**Driverless high-clearance crop sprayer**

**Who needs it and why**
- Cotton growers and contractors who are short of drivers. They buy through farm-machinery dealers, who also service it.
- It sprays a crop with its boom, and spot-sprays weeds or carries tools under its body.

**Work**
- Nominal 12 m boom; rows 760 mm apart.
- 600 kg of spray liquid; at least 250 L/ha at 6 km/h and 3 bar.
- Boom height adjustable over 0.6 m. Its ends must survive touching a post.
- Spot spraying over a strip 1.7 m wide, in steps of 50 mm or finer.
- Tools up to 100 kg under the body.
- Crop height: 0.5 m in tool work, 1.2 m in boom work.
- Four hours between charges; 15% slopes on soft soil.
- Turns on the spot at row ends.

**Size and mass**
- Stowed: at most 4.5 m wide and 3.1 m high, for gates and sheds.
- Empty: at most 2,300 kg, to spare the soil.

**Must connect to**
- DN40 cam-lock filling hose.
- 72 V charger, up to 63 A.
- All daily filling from the ground, no higher than 1.8 m.

**Environment and safety**
- Mud, dust, crop chemicals and washing down; electrics to IP65.
- Can be stopped from the ground on every side, and from a distance.
- ISO 18497 and ISO 16119 apply.

**Volume and cost**
- 100 a year.
- Build cost about €60,000, with little money for tooling.

**Our shop and suppliers**
- A farm-machinery maker's shop: machining, sheet and plate work, welding, painting and assembly. Foundries, forges, plastics and rubber moulders, extruders, gear cutters, heat treaters and electronics firms are within reach.

# The design

**1. What the field asks**

I allow 2,000 kg empty. With liquid, a tool, rinse water and fuel, that makes about 2,770 kg.

- Climbing: with 10% rolling resistance, a 15% slope takes 2,770 × 9.81 × 0.25 = 6.8 kN.
- Energy: on the level, rolling takes 2.7 kN × 1.67 m/s = 4.5 kW. With drive losses, pump and electronics I allow 7.5 kW, or 30 kWh in four hours.
- Liquid: 250 L/ha over 12 m at 6 km/h is 30 L/min.

**2. Straddle three rows**

Wheels must run between rows, so the track is a multiple of 760 mm.

- Two rows give 1,520 mm. With the centre of mass near 1.5 m, that tips at about 27°; three rows, 2,280 mm, tip at 37°.
- Four rows would add 760 mm to the stowed width and make it 4.72 m, over the limit.

Three rows it is, on a 3,080 mm wheelbase. The tank sits 75 mm from the middle, so emptying it hardly shifts the wheel loads.

**3. Four steered legs, unsprung**

Turning about the machine's centre needs atan(1,540/1,140) = 53° at each wheel. Front steering alone can't do that, so every leg turns ±90°.

Each steering axis passes through its wheel's middle, so drive force doesn't twist the leg. Scrubbing a standing tyre takes about 6.8 kN × 0.7 × 0.08 m = 0.38 kN·m. The servo gives 0.6, and its worm holds the angle.

Sprung legs would ride better, but each would need a guide that also bears the drive's bending moment. At 6 km/h I leave them out for cost and let the tyres and the frame's twist do the work.

**4. Motor above the tyre**

A right-angle drive beside the wheel would add its 150 mm gearbox to a 340 mm leg, and leave only 60 mm to plants that stand 380 mm from the leg's axis. So the motor stands above the tyre and drives down by chain.

- 3,000 rpm through 25:1 and 16/40 teeth gives 48 rpm, or 6.9 km/h.
- Four wheels at 750 N·m push 4 × 750/0.38 = 7.9 kN, against 6.8 needed.
- The chain pulls 750/0.162 = 4.6 kN, or 9.3 kN at the motor's peak; a 16B chain breaks at 60 kN.

The fork's side plates are laser-cut 6 mm S355, and thinner folded sheet makes box blades of them. The chain case forms one blade, so the chain's cover also carries load. The blades clear the tyre by 27 mm. A jack screw tensions the chain over 30 mm.

At the drive's peak, 3.95 kN at the ground acts 1.62 m below the lower steering bearing: 6.4 kN·m. On the kingpin's 80 mm seat that is a nominal 127 MPa, so the kingpin is turned from 42CrMo4. The bearings are 30216 below and 30212 above.

**5. A frame that comes apart in three**

One weldment as wide as the legs would be awkward to coat and handle. The centre frame therefore has sockets, and each side beam (100 × 100 × 4 tube) slides in on spigots 305 mm apart in height. A side force of 4.1 kN at a tyre pulls about 4.1 × 1,376/305 = 18.5 kN in the upper spigot, so cheeks spread that load into the beam and its post.

Sawn S355 tube in welding jigs suits 100 frames a year. The skins are 2 mm 5052 sheet in flat facets, cut and folded; a moulded roof over 3 m long would need a large tool.

**6. Boom: lift behind, fold forward**

A vertical slide on the rear of the frame would sit 1.4 m ahead of the boom and bear its whole overhang. A parallelogram of four tube links, 2,231 mm long and 645 mm apart, keeps the boom level on plain pins. It moves 194 mm down and 503 mm up.

Links and boom weigh about 180 kg, which asks at most 1.77 kN × 2.23 m = 3.9 kN·m. Two 6.8 kN actuators on at least 380 mm give 5.2.

Folding a 4.1 m wing upward would reach 5.4 m, so the wings fold forward beside the body. At its least lever, 141 mm, a 4.5 kN actuator gives 630 N·m. A 30 kg wing with its mass 2 m out asks 88 on a 15% slope.

The tips are light aluminium tube. A magnet and spring hold each with 1,100 N × 0.145 m + 11 = 170 N·m, so it lets go at 93 N on its end, swings back up to 120° and returns by itself.

**7. Two ways of spraying**

Fifteen nozzles sit over the rows and sixteen drop tubes hang between them: 15 × 0.8 + 16 × 1.6 = 37.6 L/min at 3 bar. The 70 L/min pump leaves the rest for stirring.

Under the belly, 48 valves 41 mm apart cover 1.97 m. Their frame rides on two profile rails over 400 mm. Frame and payload weigh about 1.6 kN; two actuators lift 3.0 kN. With 100 kg on the front bar, 0.71 m ahead of the actuators, each carriage takes 981 × 0.71/2/0.19 = 1.8 kN from it, against 17.8 rated.

The rails need stiff towers, which I weld to the frame. They cost crop clearance.

**8. Energy without a heavy battery**

Batteries alone would need 37.5 kWh at 80% discharge: five 7.56 kWh packs. Beside two packs, a 5 kW petrol generator replaces the other three, 198 kg, with about 60 kg including fuel.

**9. Processes at 100 a year**

- Steering housings and hubs, 400 of each: sand-cast ductile iron, cored between the bearings, then turned.
- Tank: rotationally moulded HDPE, which resists the chemicals and needs a cheaper mould than blow moulding. Beads stiffen its walls.
- Spray pipes: 304 tube, sawn and drilled.
- Pivot eyes: reamed in line after welding, because welding moves them.
- Controller case: a finned stock case, drilled by its maker; 18 m a year doesn't pay for a special extrusion.
- Bought: motors, reducers, bearings, chain, wheels, actuators, rails, packs, generator, pump, valves, sensors and the induction hopper, which stands apart from the machine and isn't in the model.

**10. Lines that must move**

Five boom hoses follow the upper links, with a bow over each pivot. Leg cables hang in loops so that the leg can turn ±90°. Six stop buttons and a radio share a two-channel ring, which drops both main contactors and sets the wheel brakes.

**Assembly**

1. Weld the frames, drill sockets and spigots from one master jig, then coat.
2. Fit deck, tank, pump, generator, packs and electronics.
3. Hang the tool frame; shim its guides.
4. Slide in and pin the side beams.
5. Bolt on the steering heads, raise the finished legs, and fit locknuts and steering drives.
6. Close the pods; add brackets, links, boom and wings.
7. Fit nose and roof; prove the stop circuit.

**Service**

- Shin and heel panels unscrew to reach the chain case and the tensioner.
- Steering motors come out from above once the steering covers are off.
- Filling, strainer, charging and isolator are on one plate under the left pod.

**Check against the brief**

- Boom: met as nominal 12 m; 11.87 m over its ends, 15 whole rows.
- Speed and rate: met by calculation; 6.9 km/h, and 330 L/ha at 6 km/h.
- 600 kg of liquid: met by calculation. A tank 720 mm tall would hold about 600 L to the brim, with no headspace to spare. It stands 760 mm tall, which adds 0.97 × 0.94 × 40 = 36 L and leaves 6% free.
- Boom height: met, 697 mm.
- Spot spraying: met, 1.97 m in 41 mm steps.
- 100 kg tool: met for lift and guides; frame strength to be tested.
- Crop of 0.5 m: met with the tool raised, 604 mm.
- Crop of 1.2 m: missed. The floor is at 1,350 mm, but a fixed tower tie hangs at 790 and the raised tool at 604, so tall plants must bend. For boom work the towers must unbolt with the tool, yet hold the rails as stiffly, and all cameras and the strainer must rise above 1.2 m, for which the work lights and the fuel tank must make room.
- Slope: met on paper, 7.9 kN against 6.8; to be tested.
- Four hours: not shown. Packs and generator give 2 × 7.56 × 0.8 + 5 × 4 = 32.1 kWh, only 7% over my estimated 30, and 12 L of petrol must last as long. Power and petrol use have to be measured on soft soil; if either runs over, the machine needs a third pack or a larger fuel tank.
- Turning on the spot: met.
- Stowed size: met; about 3.96 m wide, 2.76 m high.
- Empty mass: met on estimate. My list adds up to about 2,010 kg.
- Hose and charger: met. Filling height: met with the induction hopper that comes with each machine. The tank's lid is at 2.66 m, so the hopper stands on the ground, is filled below 1.8 m and feeds the filling hose, and nobody climbs with chemicals. The highest daily filler on the machine, petrol, is at about 1.64 m.
- IP65: to be tested. The generator has only the roof over it, so its electrics are bought to IP65.
- Stopping: buttons at both front corners, both flanks and the rear, plus radio; to be tested. All cameras are at the front, so ISO 18497 is missed: people at the sides and rear go undetected. Detectors that trip the stop ring must cover both, out to the boom's ends; their kind, number and places have to be worked out. ISO 16119 is to be tested. It asks for rinse water of a tenth of the tank, 60 L, or ten times the residue that can be diluted. The rinse tank holds 50 L, so either that residue is shown to be at most 5 L or the rinse tank must grow.
- Boom ends: to be tested. They yield only when driving forward, and the inner wings don't yield. So the controller folds the wings before it reverses, drives sideways or turns about a point between the boom's ends; 2 × 141 mm at 15 mm/s takes 19 s.
- Cost: not costed. Suppliers' prices and shop hours have to be added up against the €60,000. Folded skins, sawn tube, unsprung legs, bought drives and a stock controller case serve it.

**Trade-offs, and what they leave open**

- The boom rolls with the frame and has no height sensor. With the links near level, the drop tubes end 253 mm above the ground. If both wheels of one side run 100 mm low, the outer one sinks by 100 × 6,840/2,280 = 300 mm and touches; its rubber knuckle must give. This stays open until the knuckle is proved in soil; if it fails, the boom needs height sensors that lift it in time.
- If the frame rocks on two diagonal wheels, each carries up to 1.4 t. An 8-ply tyre is rated for only 1 t, so tyres and rims are bought for 1.4 t. Against 2,770/2 = 1,385 kg that leaves 1%, and nothing for a slope or a bump, so a higher rating must be agreed with the wheel's maker. Laden on three wheels, a top beam of 50 × 50 × 4 would bear an estimated 313 MPa, close to S355's yield; I allow 355/1.5 = 237. The beam is therefore 100 × 50 × 5, with at least 1.9 times the area and section moduli: 313/1.9 = 165 MPa under the same load. The rest is for the load that a stiffer beam draws to itself, and for the stays, which act 25 mm below its middle. It doesn't help the posts: they are still 50 × 50 × 2.5, draw more load too and aren't worked out yet. That must be done before release, and may ask for a thicker wall. Wheels and frame need a rough-ground test.
- Leg cables loop out to the next row's line at about 0.9 m, where tall plants can catch them; this too misses the crop of 1.2 m. The loops need a smooth guard that leaves the leg its ±90°. Its shape has to be found with real cables, because the loops change as the leg turns.

The model that follows doesn't yet have the towers that unbolt, the cameras and strainer above 1.2 m, the detectors at the sides and rear, or the cable guard. I won't release it without them.

design.py (build123d, millimetres) builds the pieces and their assembly, and ends with product, the parts list, where each made piece names the folder of its shop programs. Its other words: bodies: what moves as one, the first standing still; joins: how the copies of a body hold; joints: a tree, each at 0 in the pose drawn; stops: copies that meet at the end of a range; loops: pins that close a linkage; couples: gears, screws, belts and cables; rolls: how it runs on the floor; springs: their two ends; cables: drawn only; order: each copy with the way it comes from, and how far; show: about six seconds of the product at work; along: threaded on before the wire is fixed; carries: the load of its use; yearly: how many are made in a year; spec: the ratings, loads, sizes and flows of such a product; drives: what moves each axis; tools: tool points with their payload. Part 1 of 5:

FILE: design.py
"""Driverless high-clearance crop sprayer: four steered legs, a 12 m boom on a parallelogram and a belly tool lift.

The nose points to -y. Frames are welded from sawn tube, skins are laser-cut and folded aluminium sheet.
"""
import functools
import math
from collections import defaultdict, namedtuple

from build123d import *


# ---------------------------------------------------------------- main sizes
ROW = 760
TRACK, WHEELBASE = 3 * ROW, 3080
LEG_X, LEG_Y = TRACK / 2, WHEELBASE / 2
TYRE_D, TYRE_W = 760, 175  # 6.50-16 lugged tyre
AXLE_Z = TYRE_D / 2
SKIN, SKIN_R = 2, 3  # thickness and inside bend radius of the folded skins

# main frame
RAIL_X, BULKHEAD_Y = 630, 1320
LOW_Z, MID_Z, TOP_Z = 1375, 1680, 1885  # middles of the floor tubes, the upper sockets and the top rails
BAY = 2 * BULKHEAD_Y / 5
STATIONS = [BAY * (k - 1.5) for k in range(4)]  # floor beams and side posts
FLOOR_Z, BELLY_Z = LOW_Z + 25, LOW_Z - 25
SOCKET_END, SOCKET_POST_X = 910, 865
SOCKET_HOLES = [760 + 60 * k for k in range(3)]
SOCKET_RISE = 1  # the spigot bears on the roof of its socket
RAFTER_X = 530

# side beams and their pods
BEAM, BEAM_Z, BEAM_END = 100, 1706, 1420
BEAM_TOP, BEAM_LOW, BEAM_IN, BEAM_OUT = BEAM_Z + BEAM / 2, BEAM_Z - BEAM / 2, LEG_X - BEAM / 2, LEG_X + BEAM / 2
POD_IN, POD_OUT, POD_TOP = 990, 1343, 1955  # inner faces of the skin
POD_SEAM, POD_NOSE, POD_CHAMFER = 1350, 1733, (1100, 1690)
COVER_LOW, KNEE_Z, KNEE_Y = 1642, 1190, (950, 1150)

# roof and nose: corners of the facets, on the inner face of the skin
NOSE_Y, CHIN_Z = -1700, 1400
NOSE_TOP, NOSE_NECK, NOSE_CHIN = (230, 2020), (240, 1914), (348, CHIN_Z)
BROW_TOP, BROW_LOW_Z = Vector(1020, -1345, 2345), 2062
CHEEK_X, JOWL = 549, Vector(502, -1536, CHIN_Z)
ROOF_Z, ROOF_FRONT_X, ROOF_X = 2595, 800, 1070
CREASE_Z, CREASE_Y, EAVE_Z = 2410, (-720, 850), 1975
TAIL, TAIL_TOP_Y, TAIL_TOP_Z, TAIL_LOW = Vector(1015, 1650, 2245), 1450, 2465, (1460, 2035)
ANTENNA_Y, FILLER_Y = (-745, 450), 75

# boom, its brackets and links
POST_X, BRACKET_Y, BRACE_Y = 1715, 340, -1100
BOOM_Y, CHORD_Z, BOOM_TOP_Z, PIPE_Z = 2730, 1240, 1720, 1135
PIVOT_OUT, PIVOT_Z, LINK_GAP, LINK_DROP = 80, 1395, 645, 55
HINGE_X, WING_END, TIP_END = 1810, 4070, 5930

# belly tool
TOWER_X, TOWER_IN_X, TOWER_Z = 810, 520, 810
TOOL_Z, TOOL_X, TOOL_BARS = 620, 878, (-580, -330, 130, 800)

STEEL, SHEET, SHAFT, IRON = "structural steel S355", "aluminium 5052-H32", "steel C45", "ductile iron"
STAINLESS, ALLOY = "stainless steel 304", "aluminium 6061-T6"
WHITE, GREEN, YELLOW, TEAL = "#eef0f0 paint", "#58b83c paint", "#f0c020 paint", "#1fa58a paint"
GREY, DARK, BLACK, ZINC = "#9aa3ab paint", "#34373a paint", "black paint", "zinc steel"

X, Y, Z = Vector(1, 0, 0), Vector(0, 1, 0), Vector(0, 0, 1)
BOTH = (1, -1)
ON_BASE, HANGING = (Align.CENTER, Align.CENTER, Align.MIN), (Align.CENTER, Align.CENTER, Align.MAX)
CLEAR = {3: 3.4, 4: 4.5, 4.8: 5.5, 5: 5.5, 6: 6.6, 8: 9, 10: 11, 12: 13.5, 16: 17.5}  # clearance holes
PITCH = {3: 0.5, 4: 0.7, 5: 0.8, 6: 1, 8: 1.25, 10: 1.5, 12: 1.75, 16: 2}
PILOT, CLINCH = 3.8, 6.4  # holes for the 4.8 tapping screws and the M5 clinch nuts

# ---------------------------------------------------------------- the list of pieces
PIECES, MAKERS, SYMMETRY = {}, {}, defaultdict(lambda: Location(Plane.XZ))


def made(name, material, finish, mirror=Plane.XY, **more):
    """Lists a piece that the shop makes; it is its own mirror image about that plane, and so serves on either side."""
    def enter(make):
        PIECES[name] = {"folder": make.__name__[5:], "material": material, "finish": finish, **more}
        MAKERS[name], SYMMETRY[name] = functools.cache(make), Location(mirror)
        return MAKERS[name]
    return enter


def bought(name, sold_as, material=None, finish=None, grams=None, **more):
    """Lists a standard part or a unit as sold."""
    def enter(make):
        facts = {"material": material, "finish": finish, "grams": grams}
        PIECES[name] = {"bought": sold_as, **{key: fact for key, fact in facts.items() if fact}, **more}
        MAKERS[name] = functools.cache(make)
        return MAKERS[name]
    return enter


def thread(d, at, along, length, male=False, pitch=None):
    return {"male": male, "d": d, "pitch": pitch or PITCH[d], "from": list(Vector(at)), "to": list(Vector(at) + along * length)}


def spot(at, z=Z, x=None):
    """A place whose own z (and x) point as given."""
    z = Vector(z).normalized()
    return Location(Plane(Vector(at), x_dir=x if x is not None else (Y if abs(z.X) > 0.9 else X - z * z.X), z_dir=z))


def grid(a, b):
    return [(i * a / 2, j * b / 2) for i in BOTH for j in BOTH]


def ring(d, count, start=0):
    turns = [math.radians(start + 360 * k / count) for k in range(count)]
    return [(d / 2 * math.cos(turn), d / 2 * math.sin(turn)) for turn in turns]


# ---------------------------------------------------------------- sawn bars
Section = namedtuple("Section", "type w h wall r")


def box(w, wall, h=None):
    return Section("box", w, h or w, wall, 1.5 * wall)


def pipe(d, wall):
    return Section("tube", d, d, wall, 0)


def rod(d):
    return Section("round", d, d, 0, 0)


class Bar:
    """A length of stock from a to b, along its own X. Its h lies along `across`; `on` gives the normals of the faces
    that its two ends are mitred to. A hole is (point on the outside, direction, diameter, depth)."""

    def __init__(self, section, a, b, across, on=(None, None), holes=()):
        a, b = Vector(a), Vector(b)
        self.section, self.length = section, round((b - a).length, 2)
        self.plane = Plane((a + b) / 2, x_dir=b - a, z_dir=across)
        self.place = Location(self.plane)
        ex, ey, ez = self.plane.x_dir, self.plane.y_dir, self.plane.z_dir
        self.mitres = [0 if n is None else round(math.degrees(math.atan(-n.dot(ey) / n.dot(ex))), 2) for n in on]
        self.holes = [(self.plane.to_local_coords(Vector(at)), Vector(way.dot(ex), way.dot(ey), way.dot(ez)), d, depth) for at, way, d, depth in holes]

    def solid(self):
        kind, w, h, wall, r = self.section
        with BuildPart() as bar:
            with BuildSketch(Plane.YZ) as outline:
                if kind == "box":
                    RectangleRounded(w, h, r)
                    RectangleRounded(w - 2 * wall, h - 2 * wall, r - wall, mode=Mode.SUBTRACT)
                elif kind == "rect":
                    Rectangle(w, h)
                else:
                    Circle(w / 2)
                    if wall:
                        Circle(w / 2 - wall, mode=Mode.SUBTRACT)
            extrude(outline.sketch, amount=self.length / 2 + w * any(self.mitres), both=True)
            for end, mitre in zip((-1, 1), self.mitres if any(self.mitres) else ()):
                inward = Vector(-end, end * math.tan(math.radians(mitre)), 0)
                split(bisect_by=Plane((end * self.length / 2, 0, 0), z_dir=inward))
            for at, way, d, depth in self.holes:
                with Locations(spot(at, way)):
                    Cylinder(d / 2, depth, align=ON_BASE, mode=Mode.SUBTRACT)
        return bar.part


def through(at, way, d, width):
    """A hole right across a bar whose axis passes through `at`."""
    return Vector(at) - way * width / 2, way, d, width


def bolt_and_key(at, way, m, width):
    """A screw's hole in the wall that lies that way, and a wider one for its head and key in the other."""
    return [(Vector(at) + way * width / 2, -way, CLEAR[m], 5), (Vector(at) - way * width / 2, way, 2 * m, 5)]


# ---------------------------------------------------------------- folded sheet
Facet = namedtuple("Facet", "plane corners trims flat")
Fold = namedtuple("Fold", "parent child a b angle back allowance out")


class Folded:
    """Sheet folded from plane facets, each given by its corners on the inner face. The first facet stays flat and
    its outside faces `out`; each further one hangs by its first two corners on an edge of an earlier one.
    A hole is (point, diameter), a window a list of corners."""

    def __init__(self, facets, out, holes=(), windows=(), t=SKIN, r=SKIN_R):
        self.given, self.t, self.r = (facets, out, holes, windows), t, r
        self.k = 0.38 if r <= t else 0.43
        facets = [[Vector(p) for p in facet] for facet in facets]
        normal = self.normal(facets[0])
        base = Plane(facets[0][0], x_dir=facets[0][1] - facets[0][0], z_dir=normal * math.copysign(1, normal.dot(out)))
        self.place = Location(base)
        self.facets, self.folds = [], []
        for facet in facets:
            self.hang([base.to_local_coords(p) for p in facet])
        self.holes = [(*self.find(base.to_local_coords(Vector(p))), d) for p, d in holes]
        self.windows = [[base.to_local_coords(Vector(p)) for p in window] for window in windows]

    def own(self, plane):
        """A plane of the robot in the piece's own coordinates."""
        return Plane(self.place.inverse() * Location(plane))

    def mirror(self):
        facets, out, holes, windows = self.given
        turn = lambda p: Vector(-Vector(p).X, Vector(p).Y, Vector(p).Z)
        return Folded([[turn(p) for p in f] for f in facets], turn(out), [(turn(p), d) for p, d in holes], [[turn(p) for p in w] for w in windows], self.t, self.r)

    @staticmethod
    def normal(points):
        return sum((p.cross(q) for p, q in zip(points, points[1:] + points[:1])), Vector()).normalized()

    def hang(self, points):
        if not self.facets:
            corners = points if self.normal(points).Z > 0 else points[::-1]
            self.facets.append(Facet(Plane.XY, corners, [0] * len(points), Location()))
            return
        for index, parent in enumerate(self.facets):
            for edge, (p, q) in enumerate(zip(parent.corners, parent.corners[1:] + parent.corners[:1])):
                along = (q - p).normalized()
                if all((v - p).cross(along).length < 0.01 and -0.01 < (v - p).dot(along) < (q - p).length + 0.01 for v in points[:2]):
                    corners = points if (points[1] - points[0]).dot(along) < 0 else points[1::-1] + points[:1:-1]
                    plane = Plane(corners[0], x_dir=-along, z_dir=self.normal(corners))
                    out = along.cross(parent.plane.z_dir)
                    angle = math.atan2(plane.y_dir.dot(parent.plane.z_dir), plane.y_dir.dot(out))
                    back = (self.r + self.t * (angle > 0)) * math.tan(abs(angle) / 2)
                    allowance = abs(angle) * (self.r + self.k * self.t)
                    parent.trims[edge] = back
                    laid = Plane(corners[0] + out * (allowance - 2 * back), x_dir=-along, z_dir=parent.plane.z_dir)
                    flat = parent.flat * Location(parent.plane).inverse() * Location(laid)
                    self.folds.append(Fold(index, len(self.facets), corners[0], corners[1], angle, back, allowance, out))
                    self.facets.append(Facet(plane, corners, [back] + [0] * (len(corners) - 1), flat))
                    return
        raise ValueError("a facet hangs on no edge")

    def outline(self, index):
        """A facet's corners in its own plane, set back from its bends."""
        plane, corners, trims, _ = self.facets[index]
        points = [plane.to_local_coords(p) for p in corners]
        inward = [Z.cross(q - p).normalized() for p, q in zip(points, points[1:] + points[:1])]
        result = []
        for k, p in enumerate(points):
            m, n, s, u = inward[k - 1], inward[k], trims[k - 1], trims[k]
            det = m.X * n.Y - m.Y * n.X
            result.append((p.X + (s * n.Y - u * m.Y) / det, p.Y + (u * m.X - s * n.X) / det))
        return result

    def span(self, fold):
        """The ends of a bend: as much of its edge as both facets share."""
        along, ends = (fold.b - fold.a).normalized(), []
        for index in (fold.parent, fold.child):
            points = [self.facets[index].plane.from_local_coords(p) - fold.a for p in self.outline(index)]
            near = [p.dot(along) for p in points if abs(p.cross(along).length - fold.back) < 1e-3]
            ends.append((min(near), max(near)))
        return fold.a + along * max(e[0] for e in ends), fold.a + along * min(e[1] for e in ends)

    def find(self, point):
        """The facet that a point lies on, and where."""
        for index, facet in enumerate(self.facets):
            p, corners = facet.plane.to_local_coords(point), self.outline(index)
            crossings = sum((a[1] > p.Y) != (b[1] > p.Y) and p.X < a[0] + (p.Y - a[1]) * (b[0] - a[0]) / (b[1] - a[1]) for a, b in zip(corners, corners[1:] + corners[:1]))
            if -0.1 < p.Z < self.t + 0.1 and crossings % 2:
                return index, (p.X, p.Y)
        raise ValueError("a hole lies on no facet")

    def sketch(self, index):
        with BuildSketch() as facet:
            Polygon(*self.outline(index), align=None)
            for window in self.windows:
                if self.find(sum(window, Vector()) / len(window))[0] == index:
                    corners = [self.facets[index].plane.to_local_coords(p) for p in window]
                    corners = corners if self.normal(corners).Z > 0 else corners[::-1]
                    Polygon(*[(p.X, p.Y) for p in corners], align=None, mode=Mode.SUBTRACT)
            for size in {d for on, _, d in self.holes if on == index}:
                with Locations(*[at for on, at, d in self.holes if on == index and d == size]):
                    Circle(size / 2, mode=Mode.SUBTRACT)
        return facet.sketch

    def solid(self):
        sketches = [facet.plane * self.sketch(index) for index, facet in enumerate(self.facets)]
        with BuildPart() as sheet:
            extrude(sketches[0], amount=self.t, dir=Z)
            for fold in self.folds:
                up = self.facets[fold.parent].plane.z_dir
                a, b = (p - fold.out * fold.back for p in self.span(fold))
                edge = Face(Wire.make_polygon([a, b, b + up * self.t, a + up * self.t]))
                centre = a + up * (self.r + self.t if fold.angle > 0 else -self.r)
                revolve(edge, Axis(centre, fold.out.cross(up) * fold.angle), math.degrees(abs(fold.angle)))
                extrude(sketches[fold.child], amount=self.t, dir=self.facets[fold.child].plane.z_dir)
        return sheet.part


def flange(a, b, way, width, short=0):
    """A facet of that width on the edge a-b, stopping short of both its ends."""
    a, b = Vector(a), Vector(b)
    along = (b - a).normalized()
    way = (way - along * way.dot(along)).normalized()
    a, b = a + along * short, b - along * short
    return [a, b, b + way * width, a + way * width]


def left(p):
    return Vector(-p.X, p.Y, p.Z)


def on_plane(a, b, c, y, z):
    """The point at y and z in the plane of three corners."""
    n = (b - a).cross(c - a)
    return Vector(a.X - (n.Y * (y - a.Y) + n.Z * (z - a.Z)) / n.X, y, z)


def turned(profile, blends=(), r=0):
    """A piece revolved about Z from its half section, (diameter, z) by (diameter, z); the corners in `blends` are rounded."""
    with BuildPart() as piece:
        with BuildSketch(Plane.XZ) as half:
            Polygon(*[(d / 2, z) for d, z in profile], align=None)
            if blends:
                fillet([half.vertices().sort_by_distance((d / 2, z))[0] for d, z in blends], r)
        revolve(half.sketch, Axis.Z)
    return piece.part


def make_ring(bore, outside, height):
    return turned([(bore, 0), (outside, 0), (outside, height), (bore, height)])


def plate(corners, t, holes=(), corner=0):
    """A laser-cut plate about XY; a hole is (x, y, diameter)."""
    with BuildPart() as piece:
        with BuildSketch() as outline:
            Polygon(*corners, align=None)
            if corner:
                fillet(outline.vertices(), corner)
            for x, y, d in holes:
                with Locations((x, y)):
                    Circle(d / 2, mode=Mode.SUBTRACT)
        extrude(outline.sketch, amount=t / 2, both=True)
    return piece.part


def oblong(w, h):
    return [(-w / 2, -h / 2), (w / 2, -h / 2), (w / 2, h / 2), (-w / 2, h / 2)]


def eye_plate(foot, eye, d, t):
    """A lug with a round end of radius `eye` about the origin, tapering from its two foot corners."""
    def touch(p, turn):
        angle = math.atan2(p[1], p[0]) + turn * math.acos(eye / math.hypot(*p))
        return eye * math.cos(angle), eye * math.sin(angle)
    away = -(Vector(foot[0]) + Vector(foot[-1])).normalized() * eye
    with BuildPart() as lug:
        with BuildSketch() as outline:
            with BuildLine():
                Polyline(touch(foot[0], -1), *foot, touch(foot[-1], 1))
                ThreePointArc(touch(foot[-1], 1), away, touch(foot[0], -1))
            make_face()
            Circle(d / 2, mode=Mode.SUBTRACT)
        extrude(outline.sketch, amount=t / 2, both=True)
    return lug.part


# ---------------------------------------------------------------- roof
ROOF_SLOPE = (BROW_TOP.Z - NOSE_TOP[1]) / (BROW_TOP.Y - NOSE_Y)
ROOF_NOSE = Vector(NOSE_TOP[0], NOSE_Y, NOSE_TOP[1])
ROOF_FRONT = Vector(ROOF_FRONT_X, NOSE_Y + (ROOF_Z - NOSE_TOP[1]) / ROOF_SLOPE, ROOF_Z)
CREASE = [Vector(ROOF_X, y, CREASE_Z) for y in CREASE_Y]
RIDGE_FRONT = on_plane(BROW_TOP, CREASE[0], ROOF_FRONT, CREASE_Y[0] + 95, ROOF_Z)
RIDGE_REAR = Vector(RIDGE_FRONT.X, CREASE_Y[1] + 50, ROOF_Z)
TAIL_TOP = on_plane(CREASE[1], RIDGE_REAR, TAIL, TAIL_TOP_Y, TAIL_TOP_Z)
EAVE = [Vector(ROOF_X, y, EAVE_Z) for y in CREASE_Y]
BROW_LOW = Vector(BROW_TOP.X, BROW_TOP.Y, BROW_LOW_Z)
TAIL_EAVE = on_plane(CREASE[1], EAVE[1], TAIL, *TAIL_LOW)
FRONT_OUT = Vector(0, -ROOF_SLOPE, 1).normalized()
TAIL_OUT = X.cross(TAIL_TOP - RIDGE_REAR).normalized()
SIDE_WAY = Vector(ROOF_X - BROW_TOP.X, CREASE_Y[0] - BROW_TOP.Y, 0).normalized()
SIDE_OUT = SIDE_WAY.cross(Z)
ROOF_SEAM_Y = -220
FILLER_D = 280
FILLER_SQUEEZE = 1  # of the roof's seal on the filler tube


def on_front(x, z):
    return Vector(x, NOSE_Y + (z - NOSE_TOP[1]) / ROOF_SLOPE, z)


ROOF_SCREWS = [(on_front(RAFTER_X, z), FRONT_OUT) for z in (2270, 2305, 2520, 2555)]
ROOF_SCREWS += [(Vector(RAFTER_X, y, ROOF_Z), Z) for y in (-600, 100, 750)]
BONNET_SCREWS = [on_front(0, p.Z) for p, _ in ROOF_SCREWS[2:4]]
BROW_SCREWS = [BROW_LOW + SIDE_WAY * 28 + Z * rise for rise in (60, 210)]
roof_holes = lambda screws: [(side(p), CLEAR[4.8]) for p, _ in screws for side in (Vector, left)]

ROOF_BONNET = Folded([[ROOF_NOSE, BROW_TOP, ROOF_FRONT, left(ROOF_FRONT), left(BROW_TOP), left(ROOF_NOSE)]], FRONT_OUT,
                     roof_holes(ROOF_SCREWS[:4]) + [(p, CLEAR[4.8]) for p in BONNET_SCREWS])
ROOF_SEAM = Vector(RIDGE_FRONT.X, ROOF_SEAM_Y, ROOF_Z)
ROOF_TOP = Folded([[left(ROOF_FRONT), ROOF_FRONT, RIDGE_FRONT, ROOF_SEAM, left(ROOF_SEAM), left(RIDGE_FRONT)]], Z,
                  roof_holes(ROOF_SCREWS[4:5]) + [((0, ANTENNA_Y[0], ROOF_Z), 16.5)])
ROOF_HATCH = Folded([[left(ROOF_SEAM), ROOF_SEAM, RIDGE_REAR, left(RIDGE_REAR)]], Z,
                    roof_holes(ROOF_SCREWS[5:]) + [((0, ANTENNA_Y[1], ROOF_Z), 16.5), ((0, FILLER_Y, ROOF_Z), FILLER_D + 10)])
ROOF_TAIL = Folded([[left(RIDGE_REAR), RIDGE_REAR, TAIL_TOP, left(TAIL_TOP)], [left(TAIL_TOP), TAIL_TOP, TAIL, left(TAIL)],
                    [left(TAIL), TAIL, TAIL_EAVE, left(TAIL_EAVE)]], Z)
ROOF_SHOULDER = Folded([[*CREASE, RIDGE_REAR, RIDGE_FRONT], [CREASE[0], RIDGE_FRONT, ROOF_FRONT, BROW_TOP], [CREASE[1], RIDGE_REAR, TAIL_TOP, TAIL]], X)
ROOF_SIDE = Folded([[*EAVE, *CREASE[::-1]], [EAVE[0], CREASE[0], BROW_TOP, BROW_LOW], [EAVE[1], CREASE[1], TAIL, TAIL_EAVE]], X,
                   [(p, CLEAR[4.8]) for p in BROW_SCREWS])
ROOF_SHOULDER_RIGHT, ROOF_SIDE_RIGHT = ROOF_SHOULDER.mirror(), ROOF_SIDE.mirror()
STRAP_PATH = [Vector(0, ANTENNA_Y[0] + 40, ROOF_Z - SKIN), ROOF_FRONT - X * ROOF_FRONT_X - (FRONT_OUT + Z) * SKIN / (1 + FRONT_OUT.Z), on_front(0, 2500) - FRONT_OUT * SKIN]
ANTENNA_STRAP = Folded([[a - X * 40, a + X * 40, b + X * 40, b - X * 40] for a, b in zip(STRAP_PATH, STRAP_PATH[1:])], Z,  # backs the roof under the front antenna
                       [((0, ANTENNA_Y[0], ROOF_Z - SKIN), 16.5)] + [(p - FRONT_OUT * SKIN, PILOT) for p in BONNET_SCREWS])


@made("Roof bonnet", SHEET, GREEN)
def make_roof_bonnet():
    return ROOF_BONNET.solid()


@made("Roof top", SHEET, GREEN)
def make_roof_top():
    return ROOF_TOP.solid()


@made("Roof hatch", SHEET, GREEN)
def make_roof_hatch():
    return ROOF_HATCH.solid()


@made("Roof tail", SHEET, GREEN)
def make_roof_tail():
    return ROOF_TAIL.solid()


@made("Roof shoulder", SHEET, GREEN)
def make_roof_shoulder():
    return ROOF_SHOULDER.solid()


@made("Roof shoulder right", SHEET, GREEN)
def make_roof_shoulder_right():
    return ROOF_SHOULDER_RIGHT.solid()


@made("Roof side", SHEET, GREEN)
def make_roof_side():
    return ROOF_SIDE.solid()


@made("Roof side right", SHEET, GREEN)
def make_roof_side_right():
    return ROOF_SIDE_RIGHT.solid()


@made("Antenna strap", SHEET, "aluminium")
def make_antenna_strap():
    return ANTENNA_STRAP.solid()


# ---------------------------------------------------------------- nose and brows
BROW_GAP = 4  # between the brows and the roof
BROW_END = BROW_TOP - SIDE_OUT * SKIN
BROW_WAY = Vector(BROW_END.X - NOSE_NECK[0], BROW_END.Y - NOSE_Y, 0).normalized()
BROW_OUT = BROW_WAY.cross(Z)
BROW_RUN = (BROW_END.X - NOSE_NECK[0]) / BROW_WAY.X


def on_nose(x, z):
    return Vector(x, NOSE_Y, z)


def on_brow(run, z, deep=0):
    return on_nose(NOSE_NECK[0], z) + BROW_WAY * run - BROW_OUT * deep


def brow_top(run):
    return NOSE_TOP[1] + (BROW_TOP.Z - NOSE_TOP[1]) * run / BROW_RUN - BROW_GAP


def brow_low(run):
    return NOSE_NECK[1] + (BROW_LOW_Z - NOSE_NECK[1]) * run / BROW_RUN


CHEEK_RUN = (CHEEK_X - NOSE_NECK[0]) / BROW_WAY.X
NECK, CHIN, CHEEK = on_nose(*NOSE_NECK), on_nose(*NOSE_CHIN), on_brow(CHEEK_RUN, brow_low(CHEEK_RUN))
GRILLE_Z, GRILLE_HALF, GRILLE_PITCH, GRILLE_HOLE = (1425, 1915), (262, 142), 40, 19
BADGE_Z, BADGE_HALF = (1480, 1750, 1792), 122  # point, shoulders and crown of the shield
BADGE_SCREWS = [(-80, 1725), (80, 1725), (0, 1540)]
NOSE_STUD_X, CHIN_ARM_X, CHIN_SCREW_Y = 195, 200, NOSE_Y + 40


def grille():
    """Staggered holes in a trapezium, left out behind the shield."""
    holes = []
    for row in range(int((GRILLE_Z[1] - GRILLE_Z[0]) / (GRILLE_PITCH / 2)) + 1):
        z = GRILLE_Z[0] + row * GRILLE_PITCH / 2
        half = GRILLE_HALF[0] + (GRILLE_HALF[1] - GRILLE_HALF[0]) * (z - GRILLE_Z[0]) / (GRILLE_Z[1] - GRILLE_Z[0])
        shield = BADGE_HALF * math.sqrt(min((z - BADGE_Z[0]) / (BADGE_Z[1] - BADGE_Z[0]), 1)) if BADGE_Z[0] < z < BADGE_Z[2] else -1
        holes += [on_nose(x, z) for k in range(-7, 8) if shield < abs(x := (k + row % 2 / 2) * GRILLE_PITCH) <= half]
    return holes


def grille_outline(lap, foot):
    """The trapezium round the holes, that much wider, from that height up."""
    corners = [on_nose(GRILLE_HALF[0] + 16 + lap, foot), on_nose(GRILLE_HALF[1] + 10 + lap, GRILLE_Z[1] + 13 + lap)]
    return corners + [left(p) for p in corners[::-1]]


GRILLE = Folded([[p + Y * SKIN for p in grille_outline(12, CHIN_Z + 5)]], -Y, [(p, GRILLE_HOLE) for p in grille()] + [(on_nose(*p), CLEAR[6]) for p in BADGE_SCREWS])
NOSE_CROWN = on_brow(0, brow_top(0))
NOSE = Folded([[left(CHIN), CHIN, NECK, NOSE_CROWN, left(NOSE_CROWN), left(NECK)],
               *[[side(p) for p in facet] for side in (Vector, left) for facet in ([NECK, CHIN, CHEEK], [CHEEK, CHIN, JOWL])],
               flange(left(CHIN), CHIN, Y, 60, 90)], -Y,
              [hole for s in BOTH for hole in ((on_nose(s * NOSE_STUD_X, TOP_Z), CLEAR[6]), ((s * CHIN_ARM_X, CHIN_SCREW_Y, CHIN_Z), CLEAR[4.8]))],
              [grille_outline(0, CHIN_Z + 13)])
RECESS_RIM, RECESS_DEEP, RECESS_SLOPE = 18, 25, 10


def recess(inset, deep):
    """Corners of the lamp recess, that far inside the brow's edge."""
    near, far = inset, BROW_RUN - inset
    return [on_brow(near, brow_low(near) + inset, deep), on_brow(far, brow_low(far) + inset, deep),
            on_brow(far, brow_top(far) - inset, deep), on_brow(near, brow_top(near) - inset, deep)]


BROW_EDGE = [on_brow(BROW_RUN, z(BROW_RUN)) for z in (brow_low, brow_top)]
BROW = Folded([[NECK, *BROW_EDGE, NOSE_CROWN], flange(*BROW_EDGE, SIDE_WAY, 45, 8)], BROW_OUT,
              [(p - SIDE_OUT * SKIN, PILOT) for p in BROW_SCREWS], [recess(RECESS_RIM, 0)])
LAMP_L, LAMP_H, LAMP_T, LAMP_SCREWS = 730, 42, 20, 600
LAMP_WAY = (on_brow(BROW_RUN, brow_top(BROW_RUN) - 30) - NOSE_CROWN).normalized()
LAMP_AT = on_brow(BROW_RUN / 2, brow_top(BROW_RUN / 2) - 66, RECESS_DEEP)
RECESS_FLOOR, RECESS_MOUTH = recess(RECESS_RIM + RECESS_SLOPE, RECESS_DEEP), recess(RECESS_RIM, 0)
LAMP_FIX = [LAMP_AT + LAMP_WAY * s * LAMP_SCREWS / 2 for s in BOTH]


def tray_wall(k):
    a, b = RECESS_MOUTH[k], RECESS_MOUTH[k - 1]
    gap = (b - a).normalized() * SKIN
    return [RECESS_FLOOR[k - 1], RECESS_FLOOR[k], a + gap, b - gap]


LAMP_TRAY = Folded([RECESS_FLOOR, *[tray_wall(k) for k in (1, 3, 0, 2)]], -BROW_OUT, [(p, CLEAR[5]) for p in LAMP_FIX] + [(LAMP_AT, 14)])
BROW_RIGHT, LAMP_TRAY_RIGHT = BROW.mirror(), LAMP_TRAY.mirror()


@made("Nose", SHEET, YELLOW)
def make_nose():
    return NOSE.solid()


@made("Grille", SHEET, YELLOW)
def make_grille():
    return GRILLE.solid()


@made("Brow", SHEET, YELLOW)
def make_brow():
    return BROW.solid()


@made("Brow right", SHEET, YELLOW)
def make_brow_right():
    return BROW_RIGHT.solid()


@made("Lamp tray", SHEET, YELLOW)
def make_lamp_tray():
    return LAMP_TRAY.solid()


@made("Lamp tray right", SHEET, YELLOW)
def make_lamp_tray_right():
    return LAMP_TRAY_RIGHT.solid()


@made("Shield", SHEET, BLACK)
def make_shield():
    point, shoulder, crown = BADGE_Z
    with BuildPart() as shield:
        with BuildSketch() as outline:
            with BuildLine():
                ThreePointArc((BADGE_HALF, 0), (0, crown - shoulder), (-BADGE_HALF, 0))
                for s in BOTH:
                    ThreePointArc((s * BADGE_HALF, 0), (s * 88, (point - shoulder) * 0.55), (0, point - shoulder))
            make_face()
            with Locations(*[(x, z - shoulder) for x, z in BADGE_SCREWS]):
                Circle(CLEAR[6] / 2, mode=Mode.SUBTRACT)
        extrude(outline.sketch, amount=SKIN / 2, both=True)
    return shield.part


# ---------------------------------------------------------------- pods and steering covers
POD_STUDS = [(y, BEAM_Z) for y in (-680, 0, 680)] + [(s * BULKHEAD_Y, 1500) for s in BOTH]
PAD, PAD_SCREWS = (110, 50), 76
PADS = [(BRACKET_Y, BEAM_Z), (BRACKET_Y, LOW_Z), (BRACE_Y, BEAM_Z), (BRACE_Y, LOW_Z + 75)]
POD_HEM = FLOOR_Z + 3
KNEE_CABLE, POD_CABLE = (-1250, 1280), (-1000, 1500)  # where the leads of each leg leave the pod and enter it
GROMMETS = (70, 90)  # and the holes there
LID_TAIL = 310  # each steering cover's lid reaches back over the steering motor and its driver, which lift out from above
LID_SCREW = Vector(LEG_X, LID_TAIL - POD_SEAM - 25, POD_TOP)
FUEL_CAP_Y, FUEL_WINDOW = -400, (1600, 90, 120)  # the petrol filler looks out of the left pod: level, width and height of its window


def pod_outline(x, notches=()):
    """A pod's side, with a knee before each leg and notches for the spigots."""
    end = [(KNEE_Y[0], POD_HEM), (KNEE_Y[1], KNEE_Z), (POD_SEAM, KNEE_Z)]
    for z, rise in notches:
        end += [(POD_SEAM, z - 24), (BULKHEAD_Y - 24, z - 24), (BULKHEAD_Y - 24, z + rise), (POD_SEAM, z + rise)]
    end += [(POD_SEAM, POD_TOP)]
    return [Vector(x, y, z) for y, z in end] + [Vector(x, -y, z) for y, z in end[::-1]]


def pod_panel(windows=()):
    """A pod's outer side and top; a window is (y, z, width, height)."""
    windows = [*windows, *[(y, z, PAD[0] + 6, PAD[1] + 6) for y, z in PADS if (y, z) != (BRACKET_Y, LOW_Z)]]
    return Folded([pod_outline(POD_OUT), flange((POD_OUT, POD_SEAM, POD_TOP), (POD_OUT, -POD_SEAM, POD_TOP), -X, POD_OUT - POD_IN + SKIN, LID_TAIL + 2)], X,
                  [((POD_OUT, y, z), CLEAR[6]) for y, z in POD_STUDS] + [((POD_OUT, s * KNEE_CABLE[0], KNEE_CABLE[1]), GROMMETS[0]) for s in BOTH],
                  [[(POD_OUT, y + u, z + v) for u, v in oblong(w, h)] for y, z, w, h in windows])


POD_PANEL, POD_PANEL_RIGHT = pod_panel([(FUEL_CAP_Y, *FUEL_WINDOW)]), pod_panel().mirror()
POD_LINER = Folded([pod_outline(POD_IN, ((LOW_Z, 24), (MID_Z, 90)))], -X, [((POD_IN, y, z), CLEAR[6]) for y, z in POD_STUDS] + [((POD_IN, s * POD_CABLE[0], POD_CABLE[1]), GROMMETS[1]) for s in BOTH])
KNEE_END = BELLY_Z - 8
KNEE_PATH = [(POD_SEAM - SKIN, COVER_LOW), (POD_SEAM - SKIN, KNEE_Z + SKIN), (KNEE_Y[1], KNEE_Z + SKIN),
             (KNEE_Y[1] + (KNEE_Y[0] - KNEE_Y[1]) * (KNEE_END - KNEE_Z) / (POD_HEM - KNEE_Z), KNEE_END + SKIN)]


def band(path, x0, x1):
    """Facets of one width along a path of (y, z)."""
    return [[(x0, *a), (x1, *a), (x1, *b), (x0, *b)] for a, b in zip(path, path[1:])]


def wall(path, z0, z1):
    """Upright facets along a path of (x, y)."""
    return [[(*a, z0), (*a, z1), (*b, z1), (*b, z0)] for a, b in zip(path, path[1:])]


POD_KNEE = Folded(band([(-y, z) for y, z in KNEE_PATH], POD_IN, POD_OUT - 1), -Y)
COVER_PLAN = [(POD_IN, -POD_SEAM - 2), (POD_IN, -POD_CHAMFER[1]), (POD_CHAMFER[0], -POD_NOSE), (POD_OUT, -POD_NOSE), (POD_OUT, -POD_SEAM - 2)]
COVER_MID = (COVER_LOW + POD_TOP) / 2
COVER_SCREWS = [(x, COVER_MID + s * 62) for x in (1150, 1315) for s in BOTH]
STEERING_COVER = Folded(wall(COVER_PLAN, COVER_LOW, POD_TOP), -X, [((x, -POD_NOSE, z), CLEAR[6]) for x, z in COVER_SCREWS])
COVER_LID = Folded([[(x, y, POD_TOP) for x, y in [(POD_IN, LID_TAIL - POD_SEAM), *COVER_PLAN[1:-1], (POD_OUT, LID_TAIL - POD_SEAM)]]], Z, [(LID_SCREW, CLEAR[6])])


@made("Pod panel", SHEET, YELLOW)
def make_pod_panel():
    return POD_PANEL.solid()


@made("Pod panel right", SHEET, YELLOW)
def make_pod_panel_right():
    return POD_PANEL_RIGHT.solid()


@made("Pod liner", SHEET, YELLOW, Plane.XY.offset(SKIN / 2))
def make_pod_liner():
    return POD_LINER.solid()


@made("Pod knee", SHEET, YELLOW, POD_KNEE.own(Plane.YZ.offset((POD_IN + POD_OUT - 1) / 2)))
def make_pod_knee():
    return POD_KNEE.solid()


@made("Steering cover", SHEET, YELLOW, STEERING_COVER.own(Plane.XY.offset(COVER_MID)))
def make_steering_cover():
    return STEERING_COVER.solid()


@made("Cover lid", SHEET, YELLOW, Plane.XY.offset(SKIN / 2))
def make_cover_lid():
    return COVER_LID.solid()


# ---------------------------------------------------------------- leg shrouds, about the steering axis, toe to -y
SHROUD_IN, SHROUD_LOW, SHROUD_TOP = 168, 190, 1150
SHIN_Y, SHIN_Z, HOOD_LOW = -205, 810, 1235
TOE, TOE_TIP, TIP_HALF = (-365, 610), (-565, 360), 28
HEEL_Y, HEEL_DECK_Y, PROW, PROW_TIP = 590, 135, (590, 780), (690, 420)
HOOD_CHIN_Y, HOOD_BROW, HOOD_CROWN, HOOD_CROWN_X, HOOD_BACK_Y = -360, (-320, 1500), (-165, 1590), 130, -50
FORK_SCREWS, AXLE_HOLE = [(-70, 520), (70, 520), (-70, 870), (70, 1085)], 64  # the axle's bolts are undone from outside
LAP, LAP_IN = 35, SHROUD_IN - SKIN
TOE_SCREWS = [(TOE[0] + 20, z) for z in (250, 540)]
HEEL_SCREWS = [(HEEL_Y - 20, z) for z in (250, 720, 1000)] + [(HEEL_DECK_Y + 60, SHROUD_TOP - 22)]
SIDE_HOLES = [(y, z, CLEAR[6]) for y, z in FORK_SCREWS] + [(y, z, CLEAR[5]) for y, z in TOE_SCREWS + HEEL_SCREWS] + [(0, AXLE_Z, AXLE_HOLE)]
SIDE_FOOT = [(SHIN_Y - SKIN, HOOD_LOW), (SHIN_Y - SKIN, SHIN_Z + 1), (TOE[0], TOE[1] + 3), (TOE[0], SHROUD_LOW), (HEEL_Y, SHROUD_LOW), (HEEL_Y, SHROUD_TOP)]
# shin and heel unscrew, and lay open the reducer's bolts, the jack screw and the chain case
LUG, LUG_T = 30, 10  # tapped lugs, where a sheet or a tube's wall is too thin for a thread
SHIN_PATH = [(SHIN_Y, HOOD_LOW), (SHIN_Y, SHIN_Z), (TOE[0] + 1.6, TOE[1] + 2)]
SHIN_SLOPE = (Vector(0, *SHIN_PATH[2]) - Vector(0, *SHIN_PATH[1])).normalized()
SHIN_SCREWS = [(Vector(SHROUD_IN - LUG / 2, SHIN_Y, z), -Y) for z in (1130, 960)] + [(Vector(SHROUD_IN - LUG / 2, SHIN_Y, SHIN_Z) + SHIN_SLOPE * 195, SHIN_SLOPE.cross(X))]
SHIN = Folded(band(SHIN_PATH, -SHROUD_IN, SHROUD_IN), -Y, [(side(p), CLEAR[6]) for p, _ in SHIN_SCREWS for side in (Vector, left)])
SIDE_SLOT = (175, 1025, 30, 200)


@made("Outer shroud", SHEET, GREEN)
def make_outer_shroud():
    return plate(SIDE_FOOT + [(-120, SHROUD_TOP), (-150, HOOD_LOW)], SKIN, SIDE_HOLES)


@made("Inner shroud", SHEET, GREEN)
def make_inner_shroud():
    with BuildPart() as panel:
        add(plate(SIDE_FOOT + [(70, SHROUD_TOP), (20, HOOD_LOW)], SKIN, SIDE_HOLES))
        with BuildSketch() as slot:
            with Locations(SIDE_SLOT[:2]):
                SlotOverall(SIDE_SLOT[3], SIDE_SLOT[2], rotation=90)
        extrude(slot.sketch, amount=SKIN, both=True, mode=Mode.SUBTRACT)
    return panel.part


def prow(root, tip, screws, bolts=()):
    """A crop divider's folded cheeks, and the sloping cap that is welded on them."""
    lap_y = root[0] - math.copysign(LAP, tip[0] - root[0])
    plan = [(LAP_IN, lap_y, root[1] - 4), (LAP_IN, root[0], root[1] - 4), (TIP_HALF, *tip)]
    tops = [Vector(p) for p in plan] + [left(Vector(p)) for p in plan[::-1]]
    facets = [[a, Vector(a.X, a.Y, SHROUD_LOW), Vector(b.X, b.Y, SHROUD_LOW), b] for a, b in zip(tops, tops[1:])]
    holes = [((s * LAP_IN, y, z), CLINCH) for y, z in screws for s in BOTH] + [(side(p), CLEAR[6]) for p in bolts for side in (Vector, left)]
    return Folded(facets, X, holes), Folded([tops[1:5]], Z)


CHEEK_WAY = Vector(TIP_HALF - LAP_IN, TOE_TIP[0] - TOE[0], 0)
CHEEK_OUT, SKIRT_T, SKIRT, SKIRT_PITCH = Z.cross(CHEEK_WAY).normalized(), 4, (205, 160), 140
SKIRT_AT = Vector(LAP_IN, TOE[0], SHROUD_LOW + 20) + CHEEK_WAY / 2
SKIRT_SCREWS = [SKIRT_AT + CHEEK_WAY.normalized() * s * SKIRT_PITCH / 2 for s in BOTH]
TOE_CHEEKS, TOE_CAP = prow(TOE, TOE_TIP, TOE_SCREWS, SKIRT_SCREWS)
HEEL_CHEEKS, HEEL_CAP = prow(PROW, PROW_TIP, HEEL_SCREWS[:2])
HEEL_FACETS = band([(HEEL_Y, PROW[1] - 4 + SKIN * Plane(HEEL_CAP.place).z_dir.Z), (HEEL_Y, SHROUD_TOP - SKIN), (HEEL_DECK_Y, SHROUD_TOP - SKIN)], -LAP_IN, LAP_IN)
HEEL = Folded(HEEL_FACETS + [flange(HEEL_FACETS[0][i], HEEL_FACETS[0][j], -Y, LAP, 45) for i, j in ((0, 3), (1, 2))]
              + [flange(HEEL_FACETS[1][i], HEEL_FACETS[1][j], -Z, LAP, 40) for i, j in ((0, 3), (1, 2))], Y,
              [((s * LAP_IN, y, z), CLINCH) for y, z in HEEL_SCREWS[2:] for s in BOTH])


def on_hood(y, z):
    """A point of the hood's leaning cheek."""
    return Vector(SHROUD_IN + (HOOD_CROWN_X - SHROUD_IN) * (z - HOOD_LOW) / (HOOD_CROWN[1] - HOOD_LOW), y, z)


HOOD_EDGE = [on_hood(HOOD_CHIN_Y, HOOD_LOW + 2), on_hood(*HOOD_BROW)]
HOOD_UP = Vector(0, HOOD_BROW[0] - HOOD_CHIN_Y, HOOD_BROW[1] - HOOD_LOW - 2).normalized()
HOOD_OUT = X.cross(HOOD_UP)
HOOD_SHELVES = [Vector(0, HOOD_CHIN_Y, HOOD_LOW + 2) + HOOD_UP * rise for rise in (45, 245)]
HOOD_SCREWS = [p - HOOD_UP * 20 + X * s * 75 for p in HOOD_SHELVES for s in BOTH]
HOOD_MIDDLE = sum(HOOD_SCREWS, Vector()) / 4
hood_patch = lambda w, h: [HOOD_MIDDLE + X * u + HOOD_UP * v for u, v in oblong(w, h)]
HOOD_PEAK = on_hood(HOOD_CROWN[0], HOOD_CROWN[1] - 20)
HOOD = Folded([[*HOOD_EDGE, *map(left, HOOD_EDGE[::-1])], [left(HOOD_EDGE[1]), HOOD_EDGE[1], HOOD_PEAK - X * 6, left(HOOD_PEAK) + X * 6],
               [*HOOD_EDGE, on_hood(*HOOD_CROWN), on_hood(SHIN_Y, HOOD_LOW + 2)],
               [left(p) for p in (*HOOD_EDGE, on_hood(*HOOD_CROWN), on_hood(HOOD_BACK_Y, HOOD_LOW + 2))]], -Y, [(p, CLEAR[4.8]) for p in HOOD_SCREWS], [hood_patch(130, 140)])
HOOD_RIGHT = HOOD.mirror()
HOOD_COVER = Folded([[p + HOOD_OUT * SKIN for p in hood_patch(176, 236)]], HOOD_OUT, [(p + HOOD_OUT * SKIN, CLEAR[4.8]) for p in HOOD_SCREWS])  # over the controller's plugs


@made("Shin", SHEET, GREEN)
def make_shin():
    return SHIN.solid()


@made("Shin lug", SHEET, GREEN)
def make_shin_lug():
    return plate(oblong(LUG, LUG), LUG_T, [(0, 0, 6)])


@made("Toe cheeks", SHEET, YELLOW)
def make_toe_cheeks():
    return TOE_CHEEKS.solid()


@made("Toe cap", SHEET, YELLOW)
def make_toe_cap():
    return TOE_CAP.solid()


@made("Heel cheeks", SHEET, YELLOW)
def make_heel_cheeks():
    return HEEL_CHEEKS.solid()


@made("Heel cap", SHEET, YELLOW)
def make_heel_cap():
    return HEEL_CAP.solid()


@made("Heel", SHEET, YELLOW)
def make_heel():
    return HEEL.solid()


@made("Hood", SHEET, GREEN)
def make_hood():
    return HOOD.solid()


@made("Hood right", SHEET, GREEN)
def make_hood_right():
    return HOOD_RIGHT.solid()


@made("Hood cover", SHEET, GREEN)
def make_hood_cover():
    return HOOD_COVER.solid()


@made("Skirt", "rubber EPDM", "black rubber")
def make_skirt():
    return plate([(x, y + 20 - SKIRT[1] / 2) for x, y in oblong(*SKIRT)], SKIRT_T, [(s * SKIRT_PITCH / 2, 0, CLEAR[6]) for s in BOTH], 6)


# ---------------------------------------------------------------- main frame
TUBE_50, SOCKET, TUBE_40, SPIGOT, TUBE_30 = box(50, 2.5), box(50, 4), box(40, 2), box(40, 4), box(30, 2)
RAIL_IN, RAIL_OUT, UNDER_TOP = RAIL_X - 25, RAIL_X + 25, TOP_Z - 25
DECK_T, DECK_HALF, DECK_SCREW_X = 5, 488, 470
DECK_Z = FLOOR_Z + DECK_T
DECK_SCREWS = [(s * DECK_SCREW_X, y + 25 + LUG / 2) for s in BOTH for y in STATIONS]
TRACK_HOLE = 12.2  # for the shoulder bolts that pin the spigots in their sockets; both are drilled after welding, from one master jig
socket_holes = lambda z, sides: [through((s * x, -BULKHEAD_Y, z + SOCKET_RISE), Y, TRACK_HOLE, 50) for x in SOCKET_HOLES for s in sides]

FLOOR_SOCKET = Bar(SOCKET, (-SOCKET_END, -BULKHEAD_Y, LOW_Z), (SOCKET_END, -BULKHEAD_Y, LOW_Z), Y, holes=socket_holes(LOW_Z, BOTH))
UPPER_SOCKET = Bar(SOCKET, (RAIL_OUT, -BULKHEAD_Y, MID_Z), (SOCKET_END, -BULKHEAD_Y, MID_Z), Y, holes=socket_holes(MID_Z, (1,)))
BEAM_CAP_T, VENT = 6, 8  # a cap closes each end of the top beam and takes the stay; the stays vent through the caps and the beam's underside
TOP_BEAM_H = 100  # it stands on the posts and rises above the rails: 165 MPa under the load on three wheels that gives a 50 x 50 x 4 tube 313
TOP_BEAM_Z = UNDER_TOP + TOP_BEAM_H / 2
TOP_BEAM = Bar(box(TOP_BEAM_H, 5, 50), (-RAIL_OUT, -BULKHEAD_Y, TOP_BEAM_Z), (RAIL_OUT, -BULKHEAD_Y, TOP_BEAM_Z), Y, holes=[((0, -BULKHEAD_Y, UNDER_TOP), Z, VENT, 6)])
FRAME_POST = Bar(TUBE_50, (RAIL_X, -BULKHEAD_Y, FLOOR_Z), (RAIL_X, -BULKHEAD_Y, UNDER_TOP), Y)
PANEL_SCREW_X, PANEL_SCREWS = RAFTER_X - 25 - LUG / 2, (1460, 1800)
SOCKET_POST = Bar(TUBE_40, (SOCKET_POST_X, -BULKHEAD_Y, FLOOR_Z), (SOCKET_POST_X, -BULKHEAD_Y, MID_Z - 25), Y)
SOCKET_STRUT = Bar(TUBE_30, (RAIL_OUT + 22, -BULKHEAD_Y, FLOOR_Z), (SOCKET_POST_X - 42, -BULKHEAD_Y, MID_Z - 25), Y, (Z, Z))
SOCKET_STAY = Bar(TUBE_30, (RAIL_OUT + BEAM_CAP_T, -BULKHEAD_Y, TOP_Z), (SOCKET_POST_X + 8, -BULKHEAD_Y, MID_Z + 25), Y, (X, Z))
FRAME_RAIL = Bar(TUBE_50, (RAIL_X, 25 - BULKHEAD_Y, LOW_Z), (RAIL_X, BULKHEAD_Y - 25, LOW_Z), X)
FRAME_BRACE = Bar(TUBE_30, (RAIL_X, 50 - BULKHEAD_Y, FLOOR_Z), (RAIL_X, BAY - 50 - BULKHEAD_Y, UNDER_TOP), X, (Z, Z))
FLOOR_BEAM = Bar(box(50, 3), (-RAIL_IN, 0, LOW_Z), (RAIL_IN, 0, LOW_Z), Y)
TANK_STOP = Bar(TUBE_40, (DECK_HALF + 26, 0, FLOOR_Z), (DECK_HALF + 26, 0, FLOOR_Z + 150), Y)  # a foam pad lies between it and the tank
PACK, PACK_AT, PACK_SCREWS = (250, 800, 400), Vector(820, -BAY, 1500), 160
PACK_ARM = Bar(box(40, 3), (RAIL_OUT, 0, PACK_AT.Z - 20), (PACK_AT.X + 115, 0, PACK_AT.Z - 20), Y,
               holes=[hole for s in BOTH for hole in bolt_and_key((PACK_AT.X + s * PACK_SCREWS / 2, 0, PACK_AT.Z - 20), Z, 10, 40)])
CHIN_ARM = Bar(TUBE_30, (CHIN_ARM_X, -BULKHEAD_Y - 25, CHIN_Z - SKIN - 15), (CHIN_ARM_X, NOSE_Y + 15, CHIN_Z - SKIN - 15), X,
               holes=[((CHIN_ARM_X, CHIN_SCREW_Y, CHIN_Z - SKIN), -Z, PILOT, 5)])
STUD_D, STUD_TAP = 16, 16


def stud(length):
    """A weld-on spacer along Z, tapped M6 at its free end."""
    return Bar(rod(STUD_D), (0, 0, 0), (0, 0, length), Y, holes=[((0, 0, length), -Z, 6, STUD_TAP if length > 2 * STUD_TAP else length)])


NOSE_STUD = stud(-NOSE_Y - BULKHEAD_Y - 25)


def under_roof(out_a, out_b, corner):
    """Where the axes of two rafters meet beneath a ridge of the roof."""
    return Vector(RAFTER_X, corner.Y, corner.Z) - (out_a + out_b) * 15 / (1 + out_a.dot(out_b))


def rafter_post(y, a, out):
    """A post from the top beam up to the underside of a rafter through a."""
    top = a.Z - (15 + out.Y * (y - a.Y)) / out.Z
    return Bar(TUBE_30, (RAFTER_X, y, UNDER_TOP + TOP_BEAM_H), (RAFTER_X, y, top), X, (None, out))


RAFTER_KNEES = under_roof(FRONT_OUT, Z, ROOF_FRONT), under_roof(Z, TAIL_OUT, RIDGE_REAR)
FRONT_MITRE, REAR_MITRE = X.cross(FRONT_OUT + Z), X.cross(TAIL_OUT + Z)
rafter_holes = lambda screws: [(p, -out, PILOT, 5) for p, out in screws]
FRONT_RAFTER = Bar(TUBE_30, on_front(RAFTER_X, 2240) - FRONT_OUT * 15, RAFTER_KNEES[0], X, (None, FRONT_MITRE), rafter_holes(ROOF_SCREWS[:4]))
RIDGE_RAFTER = Bar(TUBE_30, *RAFTER_KNEES, X, (FRONT_MITRE, REAR_MITRE), rafter_holes(ROOF_SCREWS[4:]))
REAR_RAFTER = Bar(TUBE_30, RAFTER_KNEES[1], RAFTER_KNEES[1] + TAIL_OUT.cross(X) * 490, X, (REAR_MITRE, None))
FRONT_ROOF_POST, REAR_ROOF_POST = rafter_post(-BULKHEAD_Y, RAFTER_KNEES[0], FRONT_OUT), rafter_post(BULKHEAD_Y, RAFTER_KNEES[1], TAIL_OUT)


@made("Floor socket", STEEL, WHITE)
def make_floor_socket():
    return FLOOR_SOCKET.solid()


@made("Upper socket", STEEL, WHITE)
def make_upper_socket():
    return UPPER_SOCKET.solid()


@made("Top beam", STEEL, WHITE)
def make_top_beam():
    return TOP_BEAM.solid()


@made("Top beam cap", STEEL, WHITE)
def make_top_beam_cap():
    _, w, h, _, corner = TOP_BEAM.section
    return plate(oblong(h, w), BEAM_CAP_T, [(0, TOP_Z - TOP_BEAM_Z, VENT)], corner)


@made("Frame post", STEEL, WHITE)
def make_frame_post():
    return FRAME_POST.solid()


@made("Socket post", STEEL, WHITE)
def make_socket_post():
    return SOCKET_POST.solid()


@made("Socket strut", STEEL, WHITE)
def make_socket_strut():
    return SOCKET_STRUT.solid()


@made("Socket stay", STEEL, WHITE)
def make_socket_stay():
    return SOCKET_STAY.solid()


@made("Frame rail", STEEL, WHITE)
def make_frame_rail():
    return FRAME_RAIL.solid()


@made("Frame brace", STEEL, WHITE)
def make_frame_brace():
    return FRAME_BRACE.solid()

@made("Floor beam", STEEL, WHITE)
def make_floor_beam():
    return FLOOR_BEAM.solid()


@made("Tank stop", STEEL, WHITE)
def make_tank_stop():
    return TANK_STOP.solid()


@made("Pack arm", STEEL, WHITE)
def make_pack_arm():
    return PACK_ARM.solid()


@made("Chin arm", STEEL, WHITE)
def make_chin_arm():
    return CHIN_ARM.solid()


@made("Nose stud", STEEL, WHITE)
def make_nose_stud():
    return NOSE_STUD.solid()


@made("Front rafter", STEEL, WHITE)
def make_front_rafter():
    return FRONT_RAFTER.solid()


@made("Ridge rafter", STEEL, WHITE)
def make_ridge_rafter():
    return RIDGE_RAFTER.solid()


@made("Rear rafter", STEEL, WHITE)
def make_rear_rafter():
    return REAR_RAFTER.solid()


@made("Front roof post", STEEL, WHITE)
def make_front_roof_post():
    return FRONT_ROOF_POST.solid()


@made("Rear roof post", STEEL, WHITE)
def make_rear_roof_post():
    return REAR_ROOF_POST.solid()


@made("Screw lug", STEEL, WHITE)
def make_screw_lug():
    return plate(oblong(LUG, LUG), LUG_T, [(0, 0, 6)])


CAMERA, CAMERA_SCREWS, CAMERAS = (185, 90, 125), 60, [(0, 1245), (410, 1130)]
WORK_LIGHT, WORK_LIGHT_Z = (620, 50, 45), 1258
GUSSET_T, GUSSET = 4, [(460, BELLY_Z), (RAIL_OUT, BELLY_Z), (RAIL_OUT, FLOOR_Z + 50), (RAFTER_X - 25, FLOOR_Z + 50), (460, FLOOR_Z)]
GUSSET_PLUGS = [(x, LOW_Z) for x in (490, 560, RAIL_X)] + [(x, FLOOR_Z + 25) for x in (RAFTER_X, RAIL_X)]  # plug welds
CAMERA_LEAD = 65  # each camera's lead comes up beside it


def camera_hanger(z, half, holes):
    drop = FLOOR_Z - 5 - z
    return plate([(-half, -35), (half, -35), (half, drop), (-half, drop)], 5, [(s * CAMERA_SCREWS / 2, 0, CLEAR[6]) for s in BOTH] + [(x, at - z, d) for x, at, d in holes], 5)


@made("Nose camera hanger", STEEL, WHITE)
def make_nose_camera_hanger():
    return camera_hanger(CAMERAS[0][1], 90, [(40 * (k - 1.5), z, 14) for k in range(4) for z in (BELLY_Z - 22, LOW_Z - 10)] + [(CAMERA_LEAD, CAMERAS[0][1], 14)])


@made("Row camera hanger", STEEL, WHITE)
def make_row_camera_hanger():
    return camera_hanger(CAMERAS[1][1], 45, [(s * CAMERA_SCREWS / 2, WORK_LIGHT_Z, CLEAR[6]) for s in BOTH])


@made("Corner gusset", STEEL, WHITE)
def make_corner_gusset():
    return plate([(x - RAIL_X, z - LOW_Z) for x, z in GUSSET], GUSSET_T, [(x - RAIL_X, z - LOW_Z, 14) for x, z in GUSSET_PLUGS], 4)


# towers of the tool lift, at y = 0
TUBE_40H = box(40, 3)
GUIDE_Y, CARRIAGE_Z, CARRIAGE_HOLES, GUIDE_T = STATIONS[2], (930, 1120), (40, 53), 6
GUIDE_SHIM, GUIDE_HOLE = 2, 7  # shims of 0.5 to 4 take up the welding's errors across, and wide holes let the carriages align
GUIDE_X = TOWER_X + 20 + GUIDE_T + GUIDE_SHIM
TOWER_ARM = Bar(TUBE_50, (RAIL_OUT, 0, LOW_Z), (TOWER_X + 25, 0, LOW_Z), Y)
TOWER_POST = Bar(TUBE_40H, (TOWER_X, 0, TOWER_Z - 20), (TOWER_X, 0, BELLY_Z), Y)
TOWER_HANGER = Bar(TUBE_40, (TOWER_IN_X, 0, TOWER_Z + 20), (TOWER_IN_X, 0, BELLY_Z), Y)
TOWER_FOOT = Bar(TUBE_40, (TOWER_IN_X - 20, 0, TOWER_Z), (TOWER_X - 20, 0, TOWER_Z), Y)
TOWER_TIE = Bar(TUBE_40, (20 - TOWER_X, 0, TOWER_Z), (TOWER_X - 20, 0, TOWER_Z), Y)
TOWER_BRACE = Bar(TUBE_30, (TOWER_X - 48, 0, TOWER_Z + 20), (TOWER_IN_X + 20, 0, 1060), Y, (Z, X))
TOWER_SILL = Bar(TUBE_40, (TOWER_X, STATIONS[2] + 20, TOWER_Z), (TOWER_X, STATIONS[3] - 20, TOWER_Z), X)
TOWER_STAY = Bar(TUBE_30, (TOWER_X, STATIONS[2] + 70, TOWER_Z + 20), (TOWER_X, STATIONS[3] - 20, 1300), X, (Z, Y))


@made("Tower arm", STEEL, WHITE)
def make_tower_arm():
    return TOWER_ARM.solid()


@made("Tower post", STEEL, WHITE)
def make_tower_post():
    return TOWER_POST.solid()


@made("Tower hanger", STEEL, WHITE)
def make_tower_hanger():
    return TOWER_HANGER.solid()


@made("Tower foot", STEEL, WHITE)
def make_tower_foot():
    return TOWER_FOOT.solid()


@made("Tower tie", STEEL, WHITE)
def make_tower_tie():
    return TOWER_TIE.solid()


@made("Tower brace", STEEL, WHITE)
def make_tower_brace():
    return TOWER_BRACE.solid()


@made("Tower sill", STEEL, WHITE)
def make_tower_sill():
    return TOWER_SILL.solid()


@made("Tower stay", STEEL, WHITE)
def make_tower_stay():
    return TOWER_STAY.solid()
